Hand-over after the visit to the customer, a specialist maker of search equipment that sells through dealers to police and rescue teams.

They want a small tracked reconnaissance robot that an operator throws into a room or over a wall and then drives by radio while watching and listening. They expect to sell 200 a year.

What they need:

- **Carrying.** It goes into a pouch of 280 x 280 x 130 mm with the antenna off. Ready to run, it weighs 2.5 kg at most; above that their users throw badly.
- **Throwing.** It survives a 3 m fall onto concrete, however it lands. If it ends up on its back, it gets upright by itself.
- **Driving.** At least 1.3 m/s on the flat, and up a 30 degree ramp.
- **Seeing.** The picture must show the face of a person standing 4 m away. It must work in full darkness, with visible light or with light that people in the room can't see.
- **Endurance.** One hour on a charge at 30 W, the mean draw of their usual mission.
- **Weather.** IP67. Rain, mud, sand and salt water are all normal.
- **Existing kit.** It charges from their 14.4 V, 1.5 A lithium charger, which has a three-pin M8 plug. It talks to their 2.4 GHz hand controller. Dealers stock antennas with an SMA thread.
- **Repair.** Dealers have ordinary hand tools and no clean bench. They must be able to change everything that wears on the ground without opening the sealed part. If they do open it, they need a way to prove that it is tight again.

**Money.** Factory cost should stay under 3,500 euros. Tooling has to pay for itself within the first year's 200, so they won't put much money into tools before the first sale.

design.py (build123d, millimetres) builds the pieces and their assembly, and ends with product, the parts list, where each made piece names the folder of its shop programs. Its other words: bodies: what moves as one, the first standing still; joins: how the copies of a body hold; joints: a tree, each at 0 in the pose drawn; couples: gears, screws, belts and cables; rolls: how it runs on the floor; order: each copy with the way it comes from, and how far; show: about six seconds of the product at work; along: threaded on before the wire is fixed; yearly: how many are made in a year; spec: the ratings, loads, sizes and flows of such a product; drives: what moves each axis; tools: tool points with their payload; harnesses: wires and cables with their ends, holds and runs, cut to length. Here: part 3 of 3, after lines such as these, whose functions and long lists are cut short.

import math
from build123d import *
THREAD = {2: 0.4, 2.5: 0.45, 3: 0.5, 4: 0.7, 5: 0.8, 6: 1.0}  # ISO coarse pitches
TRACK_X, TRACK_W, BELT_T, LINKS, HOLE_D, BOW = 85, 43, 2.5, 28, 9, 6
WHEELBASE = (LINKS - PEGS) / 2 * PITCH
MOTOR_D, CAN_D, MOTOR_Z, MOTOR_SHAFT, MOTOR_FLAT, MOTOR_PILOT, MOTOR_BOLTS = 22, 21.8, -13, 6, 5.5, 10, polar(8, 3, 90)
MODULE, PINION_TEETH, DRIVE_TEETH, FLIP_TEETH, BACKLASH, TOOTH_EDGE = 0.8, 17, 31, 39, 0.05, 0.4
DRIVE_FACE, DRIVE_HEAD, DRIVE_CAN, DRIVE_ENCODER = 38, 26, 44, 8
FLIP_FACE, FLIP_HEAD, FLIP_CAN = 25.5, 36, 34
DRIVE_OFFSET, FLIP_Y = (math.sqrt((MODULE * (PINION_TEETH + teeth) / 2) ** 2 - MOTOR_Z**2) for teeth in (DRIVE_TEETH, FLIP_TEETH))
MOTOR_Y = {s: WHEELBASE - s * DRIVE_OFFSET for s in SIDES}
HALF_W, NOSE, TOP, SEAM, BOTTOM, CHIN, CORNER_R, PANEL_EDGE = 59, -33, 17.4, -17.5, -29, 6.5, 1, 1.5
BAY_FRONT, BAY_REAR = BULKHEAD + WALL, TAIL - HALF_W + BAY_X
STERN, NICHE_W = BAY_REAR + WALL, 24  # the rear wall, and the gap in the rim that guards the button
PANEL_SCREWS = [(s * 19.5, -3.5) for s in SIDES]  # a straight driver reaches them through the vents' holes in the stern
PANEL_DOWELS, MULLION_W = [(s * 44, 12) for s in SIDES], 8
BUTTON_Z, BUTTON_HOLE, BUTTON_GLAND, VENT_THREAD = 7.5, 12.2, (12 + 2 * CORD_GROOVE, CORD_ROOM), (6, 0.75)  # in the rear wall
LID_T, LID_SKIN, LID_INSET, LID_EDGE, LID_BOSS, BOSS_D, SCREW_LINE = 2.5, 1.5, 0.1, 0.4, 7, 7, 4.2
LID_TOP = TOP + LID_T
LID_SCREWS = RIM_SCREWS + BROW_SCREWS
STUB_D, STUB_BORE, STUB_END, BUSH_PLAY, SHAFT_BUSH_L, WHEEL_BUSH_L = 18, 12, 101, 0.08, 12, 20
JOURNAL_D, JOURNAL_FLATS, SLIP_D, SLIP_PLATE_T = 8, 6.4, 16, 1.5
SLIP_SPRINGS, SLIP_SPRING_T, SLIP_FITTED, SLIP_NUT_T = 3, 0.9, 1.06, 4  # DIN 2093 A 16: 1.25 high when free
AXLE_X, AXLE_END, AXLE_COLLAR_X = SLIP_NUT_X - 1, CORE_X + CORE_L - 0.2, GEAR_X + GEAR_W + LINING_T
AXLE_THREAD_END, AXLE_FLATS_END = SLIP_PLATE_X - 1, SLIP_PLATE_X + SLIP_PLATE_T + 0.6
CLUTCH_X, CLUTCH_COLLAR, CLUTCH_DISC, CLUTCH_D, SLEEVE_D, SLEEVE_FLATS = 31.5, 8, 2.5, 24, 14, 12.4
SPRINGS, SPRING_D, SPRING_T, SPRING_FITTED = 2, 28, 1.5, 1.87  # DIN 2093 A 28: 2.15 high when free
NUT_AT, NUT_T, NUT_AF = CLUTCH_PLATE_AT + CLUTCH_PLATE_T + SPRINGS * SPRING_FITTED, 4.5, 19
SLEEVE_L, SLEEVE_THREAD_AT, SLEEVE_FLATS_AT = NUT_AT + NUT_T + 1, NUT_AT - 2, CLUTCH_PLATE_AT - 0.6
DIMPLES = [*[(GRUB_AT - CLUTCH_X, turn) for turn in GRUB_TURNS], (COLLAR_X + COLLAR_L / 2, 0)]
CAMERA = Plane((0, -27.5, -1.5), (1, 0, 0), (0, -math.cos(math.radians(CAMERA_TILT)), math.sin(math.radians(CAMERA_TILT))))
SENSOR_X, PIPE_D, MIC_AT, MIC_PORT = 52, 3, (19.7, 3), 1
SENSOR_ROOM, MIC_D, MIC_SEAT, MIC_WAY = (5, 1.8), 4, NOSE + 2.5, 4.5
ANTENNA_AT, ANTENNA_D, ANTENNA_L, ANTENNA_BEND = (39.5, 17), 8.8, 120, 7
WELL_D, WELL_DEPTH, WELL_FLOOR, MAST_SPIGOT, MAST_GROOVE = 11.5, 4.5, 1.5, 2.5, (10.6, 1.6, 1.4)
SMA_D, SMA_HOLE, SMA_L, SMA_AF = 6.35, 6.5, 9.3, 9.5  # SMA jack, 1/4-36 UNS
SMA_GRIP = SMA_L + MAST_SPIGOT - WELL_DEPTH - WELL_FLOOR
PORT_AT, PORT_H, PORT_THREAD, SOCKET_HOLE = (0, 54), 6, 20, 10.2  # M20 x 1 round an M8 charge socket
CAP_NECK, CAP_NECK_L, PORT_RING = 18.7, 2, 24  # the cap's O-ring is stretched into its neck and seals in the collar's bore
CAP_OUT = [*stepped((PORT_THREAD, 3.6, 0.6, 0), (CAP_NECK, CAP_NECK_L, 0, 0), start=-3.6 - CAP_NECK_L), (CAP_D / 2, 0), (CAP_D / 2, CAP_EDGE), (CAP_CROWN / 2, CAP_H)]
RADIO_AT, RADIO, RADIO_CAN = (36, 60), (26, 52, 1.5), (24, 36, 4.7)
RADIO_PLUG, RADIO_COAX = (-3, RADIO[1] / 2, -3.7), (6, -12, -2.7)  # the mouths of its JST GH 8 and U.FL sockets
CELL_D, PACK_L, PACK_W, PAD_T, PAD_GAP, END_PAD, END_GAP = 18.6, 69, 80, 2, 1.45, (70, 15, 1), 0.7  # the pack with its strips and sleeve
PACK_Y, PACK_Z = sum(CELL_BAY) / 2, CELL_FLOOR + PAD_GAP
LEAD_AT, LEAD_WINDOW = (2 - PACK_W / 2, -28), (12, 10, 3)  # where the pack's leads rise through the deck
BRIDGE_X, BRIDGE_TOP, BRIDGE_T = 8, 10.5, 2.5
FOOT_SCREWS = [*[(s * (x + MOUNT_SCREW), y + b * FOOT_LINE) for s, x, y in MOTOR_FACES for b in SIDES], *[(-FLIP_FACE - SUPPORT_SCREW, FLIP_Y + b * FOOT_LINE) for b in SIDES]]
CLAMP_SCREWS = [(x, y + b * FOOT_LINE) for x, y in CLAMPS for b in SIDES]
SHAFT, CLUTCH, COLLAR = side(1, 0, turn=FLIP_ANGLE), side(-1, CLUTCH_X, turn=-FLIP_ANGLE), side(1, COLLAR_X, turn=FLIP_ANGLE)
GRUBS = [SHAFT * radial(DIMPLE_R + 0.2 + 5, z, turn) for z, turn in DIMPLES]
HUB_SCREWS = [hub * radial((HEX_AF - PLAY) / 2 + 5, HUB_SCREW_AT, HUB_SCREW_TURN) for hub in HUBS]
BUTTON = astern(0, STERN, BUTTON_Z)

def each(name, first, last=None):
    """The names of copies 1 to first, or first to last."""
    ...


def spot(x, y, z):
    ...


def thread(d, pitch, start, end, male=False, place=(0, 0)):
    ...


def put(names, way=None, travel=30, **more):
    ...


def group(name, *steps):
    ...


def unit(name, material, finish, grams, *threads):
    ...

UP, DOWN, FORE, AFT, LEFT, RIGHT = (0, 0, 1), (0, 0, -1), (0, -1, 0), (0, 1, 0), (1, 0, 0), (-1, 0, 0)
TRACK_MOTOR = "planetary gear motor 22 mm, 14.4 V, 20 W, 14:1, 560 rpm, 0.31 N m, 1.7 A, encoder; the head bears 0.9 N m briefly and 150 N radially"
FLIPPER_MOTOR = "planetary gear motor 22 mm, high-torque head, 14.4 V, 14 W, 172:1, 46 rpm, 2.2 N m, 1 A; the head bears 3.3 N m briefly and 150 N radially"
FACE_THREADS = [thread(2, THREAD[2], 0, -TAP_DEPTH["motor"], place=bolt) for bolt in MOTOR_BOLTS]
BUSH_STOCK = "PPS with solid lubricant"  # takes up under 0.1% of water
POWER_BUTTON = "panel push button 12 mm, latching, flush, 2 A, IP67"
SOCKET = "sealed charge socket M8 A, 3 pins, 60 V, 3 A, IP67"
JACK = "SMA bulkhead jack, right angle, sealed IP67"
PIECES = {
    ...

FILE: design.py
    "Test port washer": unit("sealing washer 2.6 x 5 x 1, PA6", "PA6", "black plastic", 0.02),
    "Track cord": {**unit("endless aramid cord band 604 x 16 x 0.4, dipped for bonding to rubber", "aramid fabric", "black fabric", 4.6), "flexible": True},
    "Shaft seal": unit("rotary shaft seal DIN 3760 A 10 x 19 x 7, NBR, stainless spring", "rubber", "black rubber", 3.2),
    "Shaft wiper": unit("sealing ring G 10 x 14 x 3, NBR lip in a steel case", "rubber", "black rubber", 0.5),
    "Wheel wiper": unit("sealing ring G 18 x 24 x 3, NBR lip in a steel case", "rubber", "black rubber", 1.1),
    "Wheel bush": unit("plain bush 18 x 20 x 20, plastic, for use under water", BUSH_STOCK, "dark grey plastic", 1.9),
    "Shaft bush": unit("plain bush 10 E10 x 12 x 12, plastic, for use under water", BUSH_STOCK, "dark grey plastic", 0.7),
    "Thrust washer": unit("thrust washer 18 x 28 x 1, plastic", BUSH_STOCK, "dark grey plastic", 0.6),
    "Shaft washer": unit("thrust washer 10 x 18 x 1, hard-rolled bronze CuSn8, PTFE-coated", "bronze CuSn8", "dark grey", 1.5),  # takes a landing on the flipper's stud
    "Idler shim": unit("shim ring 18 x 25 x 1, stainless, DIN 988", "stainless steel", "stainless steel", 1.8),
    "Idler circlip": unit("shaft circlip DIN 471 18 x 1.2, groove 17 x 1.3, stainless", "stainless spring steel", "stainless steel", 1.2),
    "Axle washer": unit("penny washer M4, 16 x 1.2, stainless", "stainless steel", "#6c7074 tumbled steel", 1.8),
    "Flipper washer": unit("thick washer DIN 7349 M5, 15 x 2, stainless", "stainless steel", "stainless steel", 2.4),
    "Collar screw": unit("set screw with cone point, ISO 4027 M4 x 5, 45H", "steel", "blackened steel", 0.3, thread(4, THREAD[4], 0, -3.2, True)),
    "Slip washer": unit("friction washer 8 x 16 x 1, sintered bronze", "sintered bronze", "bronze", 1.1),
    "Clutch washer": unit("friction washer 14 x 24 x 1, sintered bronze", "sintered bronze", "bronze", 2.1),
    "Slip spring": unit("disc spring DIN 2093 A, 16 x 8.2 x 0.9, 1010 N", "spring steel 51CrV4", "phosphated, dark grey", 1.05),
    "Disc spring": unit("disc spring DIN 2093 A, 28 x 14.2 x 1.5, 2840 N", "spring steel 51CrV4", "phosphated, dark grey", 5.4),
    "Encoder magnet": unit("ring magnet 18 x 12 x 4, magnetised across, bonded neodymium", "neodymium", "dark grey", 3.4),
    "Track motor": unit(TRACK_MOTOR, "steel", "steel", 135, *FACE_THREADS),
    "Track motor shaft": unit(TRACK_MOTOR, "steel", "steel", 4),
    "Flipper motor": unit(FLIPPER_MOTOR, "steel", "steel", 130, *FACE_THREADS),
    "Flipper motor shaft": unit(FLIPPER_MOTOR, "steel", "steel", 5),
    "Battery pack": unit("lithium-ion battery pack 4S1P 18650, 14.4 V, 3.1 Ah, 45 Wh, 10 A, with protection board, balancer and thermistor", "lithium cells", "blue plastic", 200),
    "Camera": unit("day and night camera module 19 x 19, M12 lens, composite video, 5 V 0.6 W", "plastic", "black plastic", 8),
    "Camera window": unit("coated glass window 20 x 1.5", "glass", "clear", 1.2),
    "Lamp lens": unit("LED collimator lens 11.4 x 4.6, frosted", "PC", "#5c5c5e plastic", 0.4),
    "Light pipe": unit("light pipe 3 x 4.5", "PC", "white plastic", 0.04),
    "Microphone": unit("electret microphone capsule 4 x 1.5, -42 dB, with waterproof membrane and leads", "aluminium", "aluminium", 0.1),
    "Microphone grommet": unit("silicone sleeve 4.2 x 2.8 x 12", "silicone", "black rubber", 0.1),
    "Radio": unit("2.4 GHz video, sound and data radio module, 5 V 3 W", "tinned steel and FR4", "tin", 18),
    "Antenna": unit("2.4 GHz whip antenna with flexible foot, SMA", "TPU on wire", "#2a2c30 plastic", 18, thread(SMA_D, 0.706, 0, SMA_GRIP)),
    "Antenna jack": unit(JACK, "brass", "gold", 5, thread(SMA_D, 0.706, 0, SMA_L, True)),
    "Jack nut": unit(JACK, "brass", "gold", 0.4, thread(SMA_D, 0.706, 0, 1.8)),
    "Charge socket": unit(SOCKET, "brass, nickel plated", "nickel", 6, thread(10, 0.75, -12, 0, True)),
    "Socket nut": unit(SOCKET, "brass, nickel plated", "nickel", 1, thread(10, 0.75, 0, 2.5)),
    "Power button": unit(POWER_BUTTON, "stainless steel 304", "stainless steel", 5, thread(12, 0.75, 0, -12, True)),
    "Button plunger": unit(POWER_BUTTON, "stainless steel 304", "stainless steel", 0.8),
    "Button nut": unit(POWER_BUTTON, "nickel brass", "nickel", 1.1, thread(12, 0.75, 0, 3)),
    "Vent": unit("membrane vent M6 x 0.75 with O-ring, IP67", "PA6", "black plastic", 0.6, thread(*VENT_THREAD, 0, -7, True)),
}

PIECES["Drive axle"]["threads"] = [thread(JOURNAL_D, 1, AXLE_X, AXLE_THREAD_END, True)]
PIECES["Clutch hub"]["threads"] = [thread(SLEEVE_D, 1, SLEEVE_THREAD_AT, SLEEVE_L, True)]
PIECES["Clutch nut"]["threads"] = [thread(SLEEVE_D, 1, 0, NUT_T)]
PIECES["Port cap"]["threads"] = [thread(PORT_THREAD, 1, CAP_OUT[0][1], -CAP_NECK_L, True)]
PIECES["Port collar"]["threads"] = [thread(PORT_THREAD, 1, 0, PORT_H - CAP_NECK_L)]

HANDS = [("left", 1, 1), ("right", 2, -1)]  # name, copy number, side
BODIES, JOINTS, COUPLES, JOINS = {"chassis": ["Chassis tub-1"]}, [], [], []


def hinge(name, y, z, names):
    BODIES[name] = names
    JOINTS.append({"name": name, "type": "hinge", "on": "chassis", "moves": name, "at": spot(0, y, z), "axis": [1, 0, 0]})


def batch(name, n, count):
    """The names of the nth set of so many copies."""
    return each(name, count * (n - 1) + 1, count * n)


def wheel_set(k):
    return [f"Wheel hub-{k}", f"Wheel-{k}", f"Wheel bush-{k}", *batch("Wheel wiper", k, 2)]


# Seals, wipers, bushes and dowels are sold oversize, and are drawn at the size of their bores
for hand, n, s in HANDS:
    hinge(f"{hand} track", WHEELBASE, 0, [*[f"{name}-{n}" for name in ("Drive axle", "Drive gear", "Slip plate", "Slip nut", "Bearing inner ring", "Drive core", "Axle washer", "Axle screw")],
                                          *batch("Slip washer", n, 2), *batch("Slip spring", n, SLIP_SPRINGS), *wheel_set(n)])
    hinge(f"{hand} idler", 0, 0, wheel_set(n + 2))
    hinge(f"{hand} pinion", MOTOR_Y[s], MOTOR_Z, [f"Track motor shaft-{n}", f"Drive pinion-{n}"])
    COUPLES += [{"follows": f"{hand} pinion", "drive": f"{hand} track", "ratio": -DRIVE_TEETH / PINION_TEETH, "between": [f"Drive pinion-{n}", f"Drive gear-{n}"]},
                {"follows": f"{hand} idler", "drive": f"{hand} track", "between": [f"Wheel-{n + 2}", f"Wheel-{n}"], "belt": f"Track-{n}"}]
    JOINS += [[f"Drive pinion-{n}", f"Track motor shaft-{n}", "glue"], [f"Motor clamp-{n}", f"Track motor-{n}", "clamp"], [f"Bearing inner ring-{n}", f"Drive axle-{n}", "press"],
              [f"Shaft bush-{n + 4}", f"Front stub-{n}", "press"], [f"Idler circlip-{n}", f"Front stub-{n}", "snap"], *[[f"Track-{n}", name, "overmould"] for name in batch("Track cord", n, 2)]]
    for k, carrier in ((n, f"Bearing housing-{n}"), (n + 2, f"Front stub-{n}")):
        hub, wheel, *pressed = wheel_set(k)
        JOINS += [[wheel, hub, "overmould"], *[[name, hub, "press"] for name in pressed], *[[f"{name}-{k}", carrier, "press"] for name in ("Shaft seal", "Shaft bush", "Shaft wiper")]]
hinge("flippers", 0, 0, ["Flipper shaft-1", "Left flipper-1", "Right flipper-1", "Clutch hub-1", "Clutch gear-1", "Clutch plate-1", "Clutch nut-1", "Clutch screw-1", "Encoder collar-1",
                         "Encoder magnet-1", *each("Collar screw", len(DIMPLES)), *each("Disc spring", SPRINGS),
                         *[copy for name in ("Clutch washer", "Flipper hub", "Hub screw", "Flipper washer", "Flipper nut") for copy in each(name, 2)]])
hinge("flipper pinion", FLIP_Y, MOTOR_Z, ["Flipper motor shaft-1", "Drive pinion-3", "Pinion bearing inner ring-1"])
COUPLES.append({"follows": "flipper pinion", "drive": "flippers", "ratio": -FLIP_TEETH / PINION_TEETH, "between": ["Drive pinion-3", "Clutch gear-1"]})
BODIES["button"] = ["Button plunger-1"]
JOINTS.append({"name": "power", "type": "slide", "on": "chassis", "moves": "button", "at": list(BUTTON.position), "axis": list(FORE), "range": [0, 1.5]})
JOINS += [["Drive pinion-3", "Flipper motor shaft-1", "glue"], ["Pinion bearing inner ring-1", "Flipper motor shaft-1", "glue"], ["Pinion bearing outer ring-1", "Pinion support-1", "press"],
          ["Motor clamp-3", "Flipper motor-1", "clamp"], ["Encoder magnet-1", "Encoder collar-1", "glue"],
          *[[name, "Front panel-1", "press"] for name in each("Dowel", 2)], *[[name, "Chassis tub-1", "press"] for name in each("Dowel", 3, 8)],
          ["Battery pad-1", "Chassis tub-1", "glue"], ["Battery pad-2", "Battery pack-1", "glue"], ["Driver pad-1", "Deck-1", "glue"], ["Radio pad-1", "Lid-1", "glue"],  # self-adhesive
          *[[name, "Battery cradle-1", "glue"] for name in each("Battery end pad", 2)],  # self-adhesive
          *[[name, "Front panel-1", "glue"] for name in (*each("Lamp window", 2), *each("Lamp lens", 4), "Light pipe-1", "Microphone-1")],
          *[[name, "Front panel-1", "glue"] for name in each("Lamp screw", 8)]]  # thread sealant: their holes run through to the front


def in_turn(names, way, travel=30):
    return [put(name, way, travel) for name in names]


def motor_unit(title, n, motor, shaft, s, *more):
    """A motor is fitted with mount, pinion and clamp on the bench, and is lowered onto its dowels."""
    out = (s, 0, 0)
    return [group(title, put([motor, shaft]), put(f"Motor clamp-{n}", (-s, 0, 0), 50), *in_turn([f"Motor mount-{n}", batch("Motor screw", n, 3), f"Drive pinion-{n}"], out, 40), *more),
            put(f"@{title}", UP, 60)]


def front_stub_unit(hand, n, s):
    out, within = (s, 0, 0), (-s, 0, 0)
    return [group(f"{hand} stub", put(f"Front stub-{n}"), *in_turn([f"Shaft bush-{n + 4}", f"Shaft seal-{n + 2}", f"Flange O-ring-{n + 2}"], within),
                  *in_turn([f"Shaft bush-{n + 2}", f"Shaft wiper-{n + 2}"], out)),
            put(f"@{hand} stub", out, 80), put(batch("Flange screw", n + 2, 4), out)]


LOOK, BEHIND = tuple(CAMERA.z_dir), tuple(-CAMERA.z_dir)
ORDER = [
    put("Chassis tub-1"), put(each("Dowel", 3, 8), UP, 50),
    group("nose", put("Front panel-1"), put(each("Dowel", 2), AFT), put([*each("Lamp window", 2), "Light pipe-1"], FORE), put([*each("Lamp lens", 4), "Microphone-1"], AFT),
          put(each("Lamp board", 2), AFT), put("Microphone grommet-1", AFT), put(each("Lamp screw", 8), AFT),
          *in_turn(["Window O-ring-1", "Camera window-1", "Camera bezel-1", each("Bezel screw", 4)], LOOK), *in_turn(["Camera-1", each("Camera screw", 2)], BEHIND), put("Panel O-ring-1", AFT)),
    put("@nose", FORE, 40), put(each("Panel screw", 2), AFT), put(each("Chin screw", 4), DOWN),
    *in_turn(["Cable bridge-1", each("Bridge screw", 2), "Encoder board-1", each("Encoder screw", 2)], UP, 60),
    group("support", put("Pinion support-1"), put(["Pinion bearing outer ring-1", "Pinion bearing inner ring-1"], LEFT)),
    *motor_unit("flipper motor", 3, "Flipper motor-1", "Flipper motor shaft-1", -1, put("@support", RIGHT)),
    *[step for hand, n, s in HANDS for step in motor_unit(f"{hand} motor", n, f"Track motor-{n}", f"Track motor shaft-{n}", s)],
    put(each("Mount screw", len(FOOT_SCREWS)), UP, 60), put(each("Clamp screw", len(CLAMP_SCREWS)), UP, 60),
    # The clutch lies in the bridge's saddles and the left stub guides the shaft; nothing is tightened on the shaft before both stubs carry it.
    *front_stub_unit(*HANDS[0]),
    group("clutch", put("Clutch hub-1"), *in_turn(["Clutch washer-1", "Clutch gear-1", "Clutch washer-2", "Clutch plate-1", *each("Disc spring", SPRINGS)[::-1], "Clutch nut-1"], RIGHT),
          put("Clutch screw-1", CLUTCH.x_axis.direction)),
    put("@clutch", path=[[0, -1, 1.5], [0, 0, 40]]),
    group("magnet", put("Encoder collar-1"), put("Encoder magnet-1", LEFT)), put("@magnet", UP, 40),
    put("Flipper shaft-1", RIGHT, 230), *front_stub_unit(*HANDS[1]),
    *[put(name, place.z_axis.direction) for name, place in zip(each("Collar screw", len(GRUBS)), GRUBS)],
]
for hand, n, s in HANDS:  # each rear axle is built and set on the bench, and goes in whole: its gear passes the tub's bore
    out, within, (first, second) = (s, 0, 0), (-s, 0, 0), batch("Slip washer", n, 2)
    ORDER += [
        group(f"{hand} housing", put(f"Bearing housing-{n}"), *in_turn([f"Shaft seal-{n}", f"Flange O-ring-{n}"], within), *in_turn([f"Shaft bush-{n}", f"Shaft wiper-{n}"], out)),
        group(f"{hand} axle", put(f"Drive axle-{n}"), put([f"Bearing inner ring-{n}", f"Bearing outer ring-{n}"], out, 60),
              *in_turn([first, f"Drive gear-{n}", second, f"Slip plate-{n}", *batch("Slip spring", n, SLIP_SPRINGS)[::-1], f"Slip nut-{n}"], within), put(f"@{hand} housing", out, 60)),
        put(f"@{hand} axle", out), put(batch("Flange screw", n, 4), out),
    ]
ORDER += [
    put("Button O-ring-1", AFT), put(["Power button-1", "Button plunger-1"], AFT), put("Button nut-1", path=[[0, -22, 0], [0, 0, 30]]), put(each("Vent", 2), AFT),
    group("cradle", put("Battery cradle-1"), put(each("Battery end pad", 2), UP)),
    *in_turn(["@cradle", "Battery pad-1", "Battery pack-1", "Battery pad-2", "Deck-1", each("Deck screw", 4), "Driver pad-1", ["Main board-1", "Drive board-1"], each("Board screw", 8)], UP, 60),
    group("mast", put("Antenna base-1"), put("Antenna O-ring-1", UP)),
    group("lid", put("Lid-1"), put("Antenna jack-1", DOWN), *in_turn(["Jack nut-1", "@mast", each("Base screw", 3), "Charge socket-1"], UP), put("Socket nut-1", DOWN),
          *in_turn(["Port O-ring-1", "Port collar-1", each("Port screw", 3)], UP), *in_turn(["Radio pad-1", "Radio-1", each("Radio screw", 2), "Lid O-ring-1"], DOWN)),
    put("@lid", UP, 45), *in_turn([each("Lid screw", len(LID_SCREWS)), "Test port washer-1", "Test port screw-1"], UP),
    group("cap", put("Port cap-1"), put("Cap O-ring-1", DOWN)), put("@cap", UP),
]
for hand, n, s in HANDS:  # a track is looped round its two wheels on the bench, and the three slide onto the stubs together
    out, within = (s, 0, 0), (-s, 0, 0)
    for k in (n, n + 2):
        hub, wheel, bush, inner, outer = wheel_set(k)
        ORDER.append(group(f"wheel {k}", put(hub), put(wheel, in_place="poured"), put(bush, out), put(inner, within), put(outer, out)))
    ORDER += [
        group(f"{hand} band", put(batch("Track cord", n, 2)), put(f"Track-{n}", in_place="poured")),
        group(f"{hand} running gear", put([f"@wheel {n}", f"@wheel {n + 2}"]), put(f"@{hand} band", in_place="wound")),
        *in_turn([[f"Thrust washer-{n}", f"Thrust washer-{n + 2}"], f"@{hand} running gear"], out, 70),
        *in_turn([f"Drive core-{n}", f"Axle washer-{n}", f"Axle screw-{n}", f"Thrust washer-{n + 4}", f"Idler shim-{n}", f"Idler circlip-{n}", f"Shaft washer-{n}", f"Flipper hub-{n}"], out),
        put(f"Hub screw-{n}", path=[list(7.5 * HUB_SCREWS[n - 1].z_axis.direction), [30 * s, 0, 0]]),  # a ball-ended driver reaches it over the wheel's cup
        *in_turn([f"{hand.title()} flipper-1", f"Flipper washer-{n}", f"Flipper nut-{n}"], out),
    ]
ORDER.append(put("Antenna-1", UP))

# The nets of each plug, from pin 1 on
PINS = {
    "link": ["VSW", "GND", "+3V3", "MOTORS_ON", "L_A", "L_B", "L_IN2", "L_IN1", "R_A", "R_B", "R_IN2", "R_IN1", "F_IN2", "F_IN1", "GND"],
    "nose": ["+5V", "WHITE", "INFRARED", "LIGHT", "+5V", "GND", "VIDEO", "MIC", "GND", "+5V", "WHITE", "INFRARED"],
    "lamp": ["+5V", "WHITE", "INFRARED", "LIGHT"],
    "angle": ["+3V3", "SCL", "SDA", "GND"],
    "radio": ["+5V", "+5V", "GND", "VIDEO", "AUDIO", "GND", "TX", "RX"],
    **{k: [f"{k}_OUT2", f"{k}_OUT1", "GND", "+3V3", f"{k}_A", f"{k}_B"] for k in "LR"},
    "F": ["F_OUT2", "F_OUT1"],
    "battery": ["GND", "BAT+"],
    "button": ["VFUSED", "VSW"],
    "charge": ["CHARGE", "GND"],
}
COLOURS = {"red": ("+5V", "VSW", "VFUSED", "BAT+", "CHARGE", "OUT1"), "black": ("GND", "OUT2"), "orange": ("+3V3",), "yellow": ("VIDEO", "SCL", "_A"),
           "green": ("SDA", "_B", "TX", "LIGHT"), "blue": ("IN2", "RX", "INFRARED")}  # by the end of a net's name; the rest are white


def socket(board, ref, **more):
    return {"board": board if "-" in board else f"{board} board-1", "ref": ref, **more}


def terminal(copy, by, place, out, **more):
    return {"on": copy, "by": by, "at": spot(*place), "out": list(out), **more}


def stretch(first, length, *way):
    return [first, length, *[spot(*point) for point in way[:-1]], way[-1]]


def wires(nets, first, second, size, amps=None, pin=1):
    """One wire a net, from so many pins along on the first end to the second end's pins from 1 on."""
    colours = [next((colour for colour, names in COLOURS.items() if net.endswith(names)), "white") for net in nets]
    return [[net, f"{first}.{pin + k}", f"{second}.{k + 1}", f"{size} silicone {colours[k]}", (amps or {}).get(net, 0.02)] for k, net in enumerate(nets)]


def lead(name, first, second, length, way, nets, size, amps, **more):
    return {"name": name, "after": "Board screw-8", "ends": {"a": first, "b": second}, "runs": [{"via": stretch("a", length, *way, "b"), **more}], "wires": wires(nets, "a", "b", size, amps)}


def motor_lead(hand, n, s, length, way):
    """A track motor's lead is tied to its can on the bench, so that no landing throws it into the gears"""
    motor, nets = f"Track motor-{n}", PINS[hand[0].upper()]
    outlet = (s * (DRIVE_FACE - DRIVE_HEAD - DRIVE_CAN - DRIVE_ENCODER / 2), MOTOR_Y[s], MOTOR_Z + MOTOR_D / 2 - 1)
    return {"name": f"{hand.title()} motor", "after": "Board screw-8",
            "ends": {"a": socket("Drive", f"J{n + 2}"), "b": terminal(motor, "lead", outlet, UP, row=list(LEFT), pitch=1.4)},
            "holds": {"tie": {"tie": motor, "at": spot(-s * MOTOR_TIE_X, MOTOR_Y[s], MOTOR_Z + (CAN_D + MOTOR_LEAD_D) / 2), "along": list(LEFT), "after": f"Drive pinion-{n}"}},
            "runs": [stretch("a", length, *way, "tie"), stretch("tie", MOTOR_TAIL, "b")],
            "wires": wires(nets, "a", "b", "AWG26", dict.fromkeys(nets[:2], 1.7))}


# Rails
#   VBAT   pack, 12 to 16.8 V, through XT30 and a 10 A fuse; charged at 1.5 A through the M8 socket, a 2 A fuse and a diode
#   VSW    VBAT through a 1 A fuse and the power button, 0.65 A; with it the controller and so the motor rail go off
#   VM     VBAT through Q1, which the controller holds on: 4.4 A rated, 7.4 A at the bridges' limits
#   +5V    step-down from VSW, 2 A: radio 0.6 A, lamps 0.5 A, camera 0.12 A
#   +3V3   regulator from +5V, 0.6 A: controller, inertial sensor, encoders and microphone, 0.1 A
# Track motors: drive board U1, U2 (3.2 A), their encoders on timers 2 and 4; harnesses Left motor and Right motor.
# Flipper motor: U3 (1 A, its rated torque), harness Flipper motor. Its angle sensor on I2C, the lamps on Q1 and Q2 of the main board,
# the light sensor on an analogue input, camera and microphone on the radio: harness Nose.
EYE_LEAD, BENCH = CAMERA.from_local_coords((0, 9.5, -11.5)), {"after": "Lamp screw-8"}
SLANT = Vector(0, 1, 1).normalized()  # the flipper motor's leads pass under the antenna jack
LAMP_AMPS = {"+5V": 0.26, "WHITE": 0.12, "INFRARED": 0.14}
MOTOR_TIE_X, MOTOR_TAIL, MOTOR_LEAD_D = 21, 20, 3.5  # the tail is the lead between encoder and tie
LAMP_DAB = (PANEL_SCREWS[1][0] - MULLION_W / 2 - 1.6, BAY_FRONT, 1)  # neutral-curing (alkoxy) silicone keeps the right lamps' lead off the clutch gear
HARNESSES = [
    {"name": "Nose", "after": "Board screw-8",  # the leads of camera and microphone go into the main plug once they are fitted
     "ends": {"main": socket("Main", "J2", fitted_in_place=True), "bus": socket("Main", "J3"), "angle": socket("Encoder", "J1", after="Encoder screw-2"),
              "left": socket("Lamp board-1", "J1", **BENCH), "right": socket("Lamp board-2", "J1", **BENCH),
              "camera": terminal("Camera-1", "lead", EYE_LEAD, CAMERA.y_dir, row=list(LEFT), pitch=1),
              "mic": terminal("Microphone-1", "lead", (MIC_AT[0], MIC_SEAT + 1.5, MIC_AT[1]), AFT, row=list(UP), pitch=1)},
     "holds": {"tie": {"tie": "Cable bridge-1", "at": spot(BRIDGE_X, 0, BRIDGE_TOP + 2.3), "along": list(AFT)},
               "dab": {"by": "glue", "on": "Chassis tub-1", "at": spot(*LAMP_DAB), "along": list(Vector(2, 2, 1).normalized())}},
     "runs": [stretch("main", 45, "tie"), stretch("bus", 45, "tie"), {"via": stretch("tie", 22, (4, -11, 12), "camera"), "cover": "twisted"},
              {"via": stretch("tie", 37, (15, -9, 8), (19.7, -15, 3), "mic"), "cover": "twisted"},
              stretch("tie", 45, (17, -10, 6), (26, -18, -2), "left"), stretch("tie", 41, (2, -8, 13), (-18, -13, 6), "dab"), stretch("dab", 13, "right"),
              stretch("tie", 40, (16, -9, 13), (28, -10, 7), "angle")],
     "wires": [*wires(PINS["lamp"], "main", "right", "AWG28", LAMP_AMPS), *wires(PINS["nose"][4:7], "main", "camera", "AWG28", {"+5V": 0.12, "GND": 0.12}, 5),
               *wires(PINS["nose"][7:9], "main", "mic", "AWG28", pin=8), *wires(PINS["nose"][9:], "main", "left", "AWG28", LAMP_AMPS, 10),
               *wires(PINS["angle"], "bus", "angle", "AWG28")]},
    lead("Link", socket("Main", "J1"), socket("Drive", "J2"), 20, [], PINS["link"], "AWG28", {"VSW": 0.65, "GND": 0.33}),
    lead("Battery", socket("Drive", "J1", out=list(RIGHT)), terminal("Battery pack-1", "lead", (LEAD_AT[0], PACK_Y + LEAD_AT[1], PACK_Z + CELL_D - 1), UP, row=list(AFT), pitch=2.5),
         60, [(-41, 65, 5), (-48, 80, 4)], PINS["battery"], "AWG18", dict.fromkeys(PINS["battery"], 5)),
    motor_lead(*HANDS[0], 48, [(4, 110, 14), (0, 121, 7), (-10, 126, 3)]),
    motor_lead(*HANDS[1], 62, [(23, 110, 14), (17, 135, 7), (15, 149, 3)]),
    lead("Flipper motor", socket("Drive", "J5"), terminal("Flipper motor-1", "lead", Vector(FLIP_HEAD + FLIP_CAN - FLIP_FACE - 2, FLIP_Y, MOTOR_Z) + SLANT * CAN_D / 2, SLANT, row=list(LEFT), pitch=1.4),
         90, [(47, 94, 15), (49, 88, 7), (48, 75, 5), (47, 40, 5)], PINS["F"], "AWG24", dict.fromkeys(PINS["F"], 1), cover="twisted"),
    lead("Button", socket("Drive", "J6"), terminal("Power button-1", "solder", (0, STERN - 23, BUTTON_Z), FORE, row=list(LEFT), pitch=5),
         55, [(-18, 111, 14), (-8, 130, 13)], PINS["button"], "AWG26", dict.fromkeys(PINS["button"], 0.65)),
    lead("Charge", socket("Drive", "J7"), terminal("Charge socket-1", "solder", (PORT_AT[0], PORT_AT[1] + 1.5, LID_TOP - 14), AFT, row=list(LEFT), pitch=2.9),
         95, [(5, 66, 6), (8, 84, 9), (-4, 92, 12)], PINS["charge"], "AWG24", dict.fromkeys(PINS["charge"], 1.5), cover="twisted"),
    lead("Radio", socket("Main", "J4"), terminal("Radio-1", "JST GH 8", Vector(*RADIO_AT, LID_TOP - LID_BOSS) + RADIO_PLUG, AFT, row=list(LEFT)),
         66, [(17, 68, 12), (16, 86, 12), (21, 96, 12), (30, 96, 11)], PINS["radio"], "AWG28", {"+5V": 0.3, "GND": 0.3}),
    {"name": "Antenna", "after": "Radio screw-2",
     "ends": {"radio": terminal("Radio-1", "U.FL", Vector(*RADIO_AT, LID_TOP - LID_BOSS) + RADIO_COAX, DOWN, exit=list(FORE)),
              "jack": terminal("Antenna jack-1", "lead", (ANTENNA_AT[0], ANTENNA_AT[1] + 8, LID_TOP - WELL_DEPTH - WELL_FLOOR - 5.5), AFT)},
     "runs": [stretch("radio", 24, "jack")], "cables": [{"kind": "50 ohm coax", "d": 1.13, "from": "radio", "to": "jack"}]},
]

product = {
    "name": "Throwable tracked reconnaissance robot",
    "yearly": 200,
    "pieces": PIECES,
    "bodies": BODIES,
    "joins": JOINS,
    "joints": JOINTS,
    "couples": COUPLES,
    "drives": [*[{"joint": f"{hand} track", "by": [f"Track motor-{n}", f"Track motor shaft-{n}"], "rated": 0.53, "peak": 1.0, "speed": 1840} for hand, n, _ in HANDS],
               {"joint": "flippers", "by": ["Flipper motor-1", "Flipper motor shaft-1"], "rated": 3.3, "peak": 5, "speed": 115}],
    "rolls": {"along": list(FORE), "wheels": [[f"{hand} {axle}", f"Wheel-{n + k}"] for hand, n, _ in HANDS for axle, k in (("track", 0), ("idler", 2))]},
    "tools": [{"on": "Lid-1", "at": spot(0, 100, LID_TOP), "payload_kg": 0.5}],
    "harnesses": HARNESSES,
    "order": ORDER,
    "show": [{"move": {"flippers": 47}, "seconds": 0.8}, {"light": True, "seconds": 0.4}, {"move": {"roll": 300}, "seconds": 2},
             {"move": {"flippers": 215}, "seconds": 1.6}, {"move": {"roll": 0, "flippers": 0}, "seconds": 2}],
    "spec": {"grams": 2500, "volts": 14.4, "watts": 30, "ip": 67, "run_hours": 1,
             # A landing on one wheel, on a stone under the cells, and upside down with pack and boards hanging on the deck at 300 times gravity
             "loads": [*[{"on": name, "newtons": 4000, "way": list(UP), "at": spot(TRACK_X, y, -STUB_D / 2)} for name, y in (("Front stub-1", 0), ("Bearing housing-1", WHEELBASE))],
                       {"on": "Chassis tub-1", "newtons": 3700, "way": list(UP), "at": spot(0, PACK_Y, BOTTOM)},
                       {"on": "Deck-1", "newtons": 800, "way": list(UP)}]},
}
